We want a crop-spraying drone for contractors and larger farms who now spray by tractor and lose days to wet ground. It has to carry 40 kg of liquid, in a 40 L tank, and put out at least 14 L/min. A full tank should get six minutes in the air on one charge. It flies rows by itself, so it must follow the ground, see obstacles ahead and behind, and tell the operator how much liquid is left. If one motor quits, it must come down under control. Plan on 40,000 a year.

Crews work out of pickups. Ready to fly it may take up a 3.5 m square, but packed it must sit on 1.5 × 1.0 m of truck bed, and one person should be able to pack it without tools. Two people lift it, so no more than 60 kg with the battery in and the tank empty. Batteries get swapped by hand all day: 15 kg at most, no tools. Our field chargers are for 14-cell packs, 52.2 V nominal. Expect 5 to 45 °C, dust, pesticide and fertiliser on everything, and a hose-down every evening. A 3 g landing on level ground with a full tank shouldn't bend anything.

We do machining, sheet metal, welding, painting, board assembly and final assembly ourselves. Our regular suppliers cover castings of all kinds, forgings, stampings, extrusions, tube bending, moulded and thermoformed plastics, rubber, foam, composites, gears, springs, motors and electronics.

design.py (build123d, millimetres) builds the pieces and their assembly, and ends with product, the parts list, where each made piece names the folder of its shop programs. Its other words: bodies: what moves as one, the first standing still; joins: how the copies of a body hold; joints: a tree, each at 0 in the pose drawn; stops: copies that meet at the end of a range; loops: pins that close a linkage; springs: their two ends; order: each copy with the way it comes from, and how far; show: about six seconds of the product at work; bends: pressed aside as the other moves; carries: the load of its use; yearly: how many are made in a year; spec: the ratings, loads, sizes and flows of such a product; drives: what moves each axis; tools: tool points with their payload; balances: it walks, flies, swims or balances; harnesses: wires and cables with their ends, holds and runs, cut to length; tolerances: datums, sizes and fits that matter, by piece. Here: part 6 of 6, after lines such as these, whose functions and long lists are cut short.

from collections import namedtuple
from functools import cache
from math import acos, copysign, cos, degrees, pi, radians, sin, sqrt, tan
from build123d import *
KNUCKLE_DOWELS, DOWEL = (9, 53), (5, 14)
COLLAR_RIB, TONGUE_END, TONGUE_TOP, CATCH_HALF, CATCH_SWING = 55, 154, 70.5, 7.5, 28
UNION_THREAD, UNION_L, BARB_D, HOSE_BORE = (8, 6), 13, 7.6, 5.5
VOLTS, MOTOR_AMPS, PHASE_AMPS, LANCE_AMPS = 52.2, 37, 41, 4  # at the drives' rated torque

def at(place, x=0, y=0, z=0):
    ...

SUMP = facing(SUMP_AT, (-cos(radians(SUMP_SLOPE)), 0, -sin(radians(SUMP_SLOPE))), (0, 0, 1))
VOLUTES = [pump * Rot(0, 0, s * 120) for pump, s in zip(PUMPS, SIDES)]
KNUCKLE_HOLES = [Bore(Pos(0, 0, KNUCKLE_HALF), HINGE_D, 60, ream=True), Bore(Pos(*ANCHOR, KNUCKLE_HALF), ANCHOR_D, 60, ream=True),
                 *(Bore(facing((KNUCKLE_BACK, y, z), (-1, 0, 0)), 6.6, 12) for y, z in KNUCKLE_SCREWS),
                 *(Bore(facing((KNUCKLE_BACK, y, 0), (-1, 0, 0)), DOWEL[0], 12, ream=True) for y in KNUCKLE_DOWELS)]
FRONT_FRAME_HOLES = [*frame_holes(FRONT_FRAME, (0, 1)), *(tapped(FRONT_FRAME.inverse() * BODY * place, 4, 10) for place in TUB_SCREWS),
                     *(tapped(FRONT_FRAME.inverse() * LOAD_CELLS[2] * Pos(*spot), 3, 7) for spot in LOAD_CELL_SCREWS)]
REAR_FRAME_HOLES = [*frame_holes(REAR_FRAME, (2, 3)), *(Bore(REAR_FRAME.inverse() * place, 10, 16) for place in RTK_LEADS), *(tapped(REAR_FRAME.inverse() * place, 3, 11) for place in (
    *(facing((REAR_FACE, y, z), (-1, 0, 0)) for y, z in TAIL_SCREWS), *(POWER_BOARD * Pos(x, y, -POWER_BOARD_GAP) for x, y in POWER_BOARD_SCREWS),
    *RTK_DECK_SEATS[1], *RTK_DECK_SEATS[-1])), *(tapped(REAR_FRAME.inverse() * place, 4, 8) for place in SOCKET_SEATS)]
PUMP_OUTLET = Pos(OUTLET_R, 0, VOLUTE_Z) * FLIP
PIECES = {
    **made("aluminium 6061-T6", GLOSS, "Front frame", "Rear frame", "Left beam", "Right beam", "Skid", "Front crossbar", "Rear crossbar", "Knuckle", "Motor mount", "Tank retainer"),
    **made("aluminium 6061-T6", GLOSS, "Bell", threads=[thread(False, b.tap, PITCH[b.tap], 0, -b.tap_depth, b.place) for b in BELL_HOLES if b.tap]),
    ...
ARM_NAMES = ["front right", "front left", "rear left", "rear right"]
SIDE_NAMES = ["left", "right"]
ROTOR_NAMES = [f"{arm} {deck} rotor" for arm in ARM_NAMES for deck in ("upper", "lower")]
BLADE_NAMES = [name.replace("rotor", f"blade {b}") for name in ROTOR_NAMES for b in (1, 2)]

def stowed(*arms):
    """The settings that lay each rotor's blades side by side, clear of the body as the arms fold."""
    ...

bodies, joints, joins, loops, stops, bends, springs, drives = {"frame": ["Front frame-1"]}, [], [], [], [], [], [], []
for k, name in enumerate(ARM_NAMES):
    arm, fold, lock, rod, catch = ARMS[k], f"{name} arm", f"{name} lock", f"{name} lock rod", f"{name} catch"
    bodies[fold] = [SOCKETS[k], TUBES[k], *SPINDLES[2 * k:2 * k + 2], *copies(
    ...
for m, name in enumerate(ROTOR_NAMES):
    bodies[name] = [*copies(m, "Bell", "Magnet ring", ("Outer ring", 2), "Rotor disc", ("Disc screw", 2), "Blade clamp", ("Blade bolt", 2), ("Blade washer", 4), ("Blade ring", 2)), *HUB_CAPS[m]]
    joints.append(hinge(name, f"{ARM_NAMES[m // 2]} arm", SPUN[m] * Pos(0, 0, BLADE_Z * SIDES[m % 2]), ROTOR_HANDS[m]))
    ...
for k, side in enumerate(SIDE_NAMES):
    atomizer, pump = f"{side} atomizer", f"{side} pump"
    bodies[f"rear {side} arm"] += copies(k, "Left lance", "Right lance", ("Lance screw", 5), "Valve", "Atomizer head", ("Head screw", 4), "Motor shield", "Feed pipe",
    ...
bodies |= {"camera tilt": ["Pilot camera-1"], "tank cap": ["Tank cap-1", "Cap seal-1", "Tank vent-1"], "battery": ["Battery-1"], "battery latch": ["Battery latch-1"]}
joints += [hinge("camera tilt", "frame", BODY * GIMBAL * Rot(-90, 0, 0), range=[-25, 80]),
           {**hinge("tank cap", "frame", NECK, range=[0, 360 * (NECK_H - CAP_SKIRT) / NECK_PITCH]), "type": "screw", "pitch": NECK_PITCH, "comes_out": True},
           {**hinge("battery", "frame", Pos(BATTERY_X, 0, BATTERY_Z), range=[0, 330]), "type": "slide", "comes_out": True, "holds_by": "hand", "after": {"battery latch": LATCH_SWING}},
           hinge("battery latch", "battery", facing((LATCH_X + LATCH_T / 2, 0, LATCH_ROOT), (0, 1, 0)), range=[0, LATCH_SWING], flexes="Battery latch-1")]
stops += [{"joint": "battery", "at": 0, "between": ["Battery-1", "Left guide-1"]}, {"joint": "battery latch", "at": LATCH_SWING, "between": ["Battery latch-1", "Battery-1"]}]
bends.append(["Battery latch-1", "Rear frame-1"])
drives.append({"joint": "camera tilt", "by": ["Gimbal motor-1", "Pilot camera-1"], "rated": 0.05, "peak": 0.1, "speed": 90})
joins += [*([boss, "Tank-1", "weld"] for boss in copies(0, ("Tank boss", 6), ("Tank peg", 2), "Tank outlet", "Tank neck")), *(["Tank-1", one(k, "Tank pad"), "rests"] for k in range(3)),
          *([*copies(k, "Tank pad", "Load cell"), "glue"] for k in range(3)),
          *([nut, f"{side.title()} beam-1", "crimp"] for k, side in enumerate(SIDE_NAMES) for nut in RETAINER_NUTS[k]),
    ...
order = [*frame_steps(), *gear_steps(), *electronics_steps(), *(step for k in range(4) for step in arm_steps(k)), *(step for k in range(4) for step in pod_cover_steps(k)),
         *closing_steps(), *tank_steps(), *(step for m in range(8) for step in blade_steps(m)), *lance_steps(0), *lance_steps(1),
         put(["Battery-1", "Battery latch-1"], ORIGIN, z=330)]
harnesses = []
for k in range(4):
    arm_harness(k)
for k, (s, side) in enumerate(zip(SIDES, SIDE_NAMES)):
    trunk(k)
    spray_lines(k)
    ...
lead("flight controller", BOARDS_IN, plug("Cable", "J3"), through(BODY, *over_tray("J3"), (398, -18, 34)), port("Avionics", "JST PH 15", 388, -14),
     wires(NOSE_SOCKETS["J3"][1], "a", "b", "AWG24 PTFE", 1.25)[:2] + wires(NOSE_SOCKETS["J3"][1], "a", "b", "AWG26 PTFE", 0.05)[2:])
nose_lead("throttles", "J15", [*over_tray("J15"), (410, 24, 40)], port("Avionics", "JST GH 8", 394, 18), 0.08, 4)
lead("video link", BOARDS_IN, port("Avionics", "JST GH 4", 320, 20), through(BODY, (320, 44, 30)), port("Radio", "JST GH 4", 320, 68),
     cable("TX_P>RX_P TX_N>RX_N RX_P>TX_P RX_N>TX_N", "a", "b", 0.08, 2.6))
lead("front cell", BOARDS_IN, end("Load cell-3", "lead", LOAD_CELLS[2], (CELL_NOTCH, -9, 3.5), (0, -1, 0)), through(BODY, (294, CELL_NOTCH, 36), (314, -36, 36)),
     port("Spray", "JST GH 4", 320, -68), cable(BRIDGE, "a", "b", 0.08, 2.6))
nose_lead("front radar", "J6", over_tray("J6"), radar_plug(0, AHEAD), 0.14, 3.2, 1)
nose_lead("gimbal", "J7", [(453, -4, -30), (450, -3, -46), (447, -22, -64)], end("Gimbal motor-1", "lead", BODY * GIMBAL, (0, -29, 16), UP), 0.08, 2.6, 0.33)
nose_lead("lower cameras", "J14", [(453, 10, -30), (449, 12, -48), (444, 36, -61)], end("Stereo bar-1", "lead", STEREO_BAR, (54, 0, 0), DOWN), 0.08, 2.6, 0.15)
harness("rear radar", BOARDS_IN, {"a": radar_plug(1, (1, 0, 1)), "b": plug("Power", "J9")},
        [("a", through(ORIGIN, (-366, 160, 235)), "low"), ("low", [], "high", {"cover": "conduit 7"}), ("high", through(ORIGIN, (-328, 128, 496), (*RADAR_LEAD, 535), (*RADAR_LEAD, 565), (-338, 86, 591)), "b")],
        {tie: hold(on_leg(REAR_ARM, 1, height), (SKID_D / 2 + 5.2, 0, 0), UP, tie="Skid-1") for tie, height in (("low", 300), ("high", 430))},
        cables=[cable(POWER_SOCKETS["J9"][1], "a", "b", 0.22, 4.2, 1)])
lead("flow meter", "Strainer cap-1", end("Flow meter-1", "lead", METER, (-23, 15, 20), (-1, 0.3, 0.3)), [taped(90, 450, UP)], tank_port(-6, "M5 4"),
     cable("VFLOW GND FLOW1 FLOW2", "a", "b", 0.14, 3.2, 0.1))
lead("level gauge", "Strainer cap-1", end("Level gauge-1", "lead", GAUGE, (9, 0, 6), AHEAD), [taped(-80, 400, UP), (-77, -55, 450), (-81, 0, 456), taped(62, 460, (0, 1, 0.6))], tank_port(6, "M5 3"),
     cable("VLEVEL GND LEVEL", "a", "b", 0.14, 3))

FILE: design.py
# The holes for each knuckle's dowel and diamond pin are reamed through the bushes of one jig
TOLERANCES = {name: {"features": [{"at": at(hole.place, z=-3), "size": "H7", "position": 0.05} for hole in holes if hole.ream and hole.d == DOWEL[0]]}
              for name, holes in (("Knuckle", KNUCKLE_HOLES), ("Front frame", FRONT_FRAME_HOLES), ("Rear frame", REAR_FRAME_HOLES))}

FRONT_LOCKS, REAR_LOCKS = ([f"{name} lock" for name in pair] for pair in (ARM_NAMES[:2], ARM_NAMES[2:]))
CATCHES = [f"{name} catch" for name in ARM_NAMES]
SPRAYING = [*ROTOR_NAMES, *(f"{side} {what}" for side in SIDE_NAMES for what in ("pump", "atomizer"))]

product = {
    "name": "Coaxial crop-spraying drone",
    "yearly": 40000,
    "pieces": PIECES,
    "bodies": bodies,
    "joins": joins,
    "joints": joints,
    "loops": loops,
    "stops": stops,
    "bends": bends,
    "springs": springs,
    "drives": drives,
    "tools": [{"on": "Tank-1", "at": [80, 0, 540], "payload_kg": 40}],
    "balances": True,  # it flies
    "carries": [{"on": ["Tank-1"], "newtons": 400}],
    "tolerances": TOLERANCES,
    "order": order,
    "harnesses": harnesses,
    "show": [{"move": stowed(0, 1, 2, 3) | dict.fromkeys(CATCHES, CATCH_SWING), "seconds": 0.9},
             {"move": dict.fromkeys(FRONT_LOCKS, 130), "seconds": 0.8},
             {"move": dict.fromkeys(FRONT_LOCKS, 0) | dict.fromkeys(REAR_LOCKS, 130), "seconds": 0.9},
             {"move": dict.fromkeys(REAR_LOCKS, 0), "seconds": 0.8},
             {"move": dict.fromkeys(BLADE_NAMES + CATCHES, 0) | {"camera tilt": 60}, "seconds": 0.8},
             {"move": dict.fromkeys(SPRAYING, 1440), "seconds": 2.8, "steady": True}],
    "spec": {"grams": 52000, "volts": VOLTS,  # the flows run under the tank's own head and end where the hoses begin
             "flows": [{"of": "water", "bar": 0.05, "in": at(SUMP, z=-20), "out": at(volute * PUMP_OUTLET, z=UNION_L - 2), "bore": 5} for volute in VOLUTES]},
}
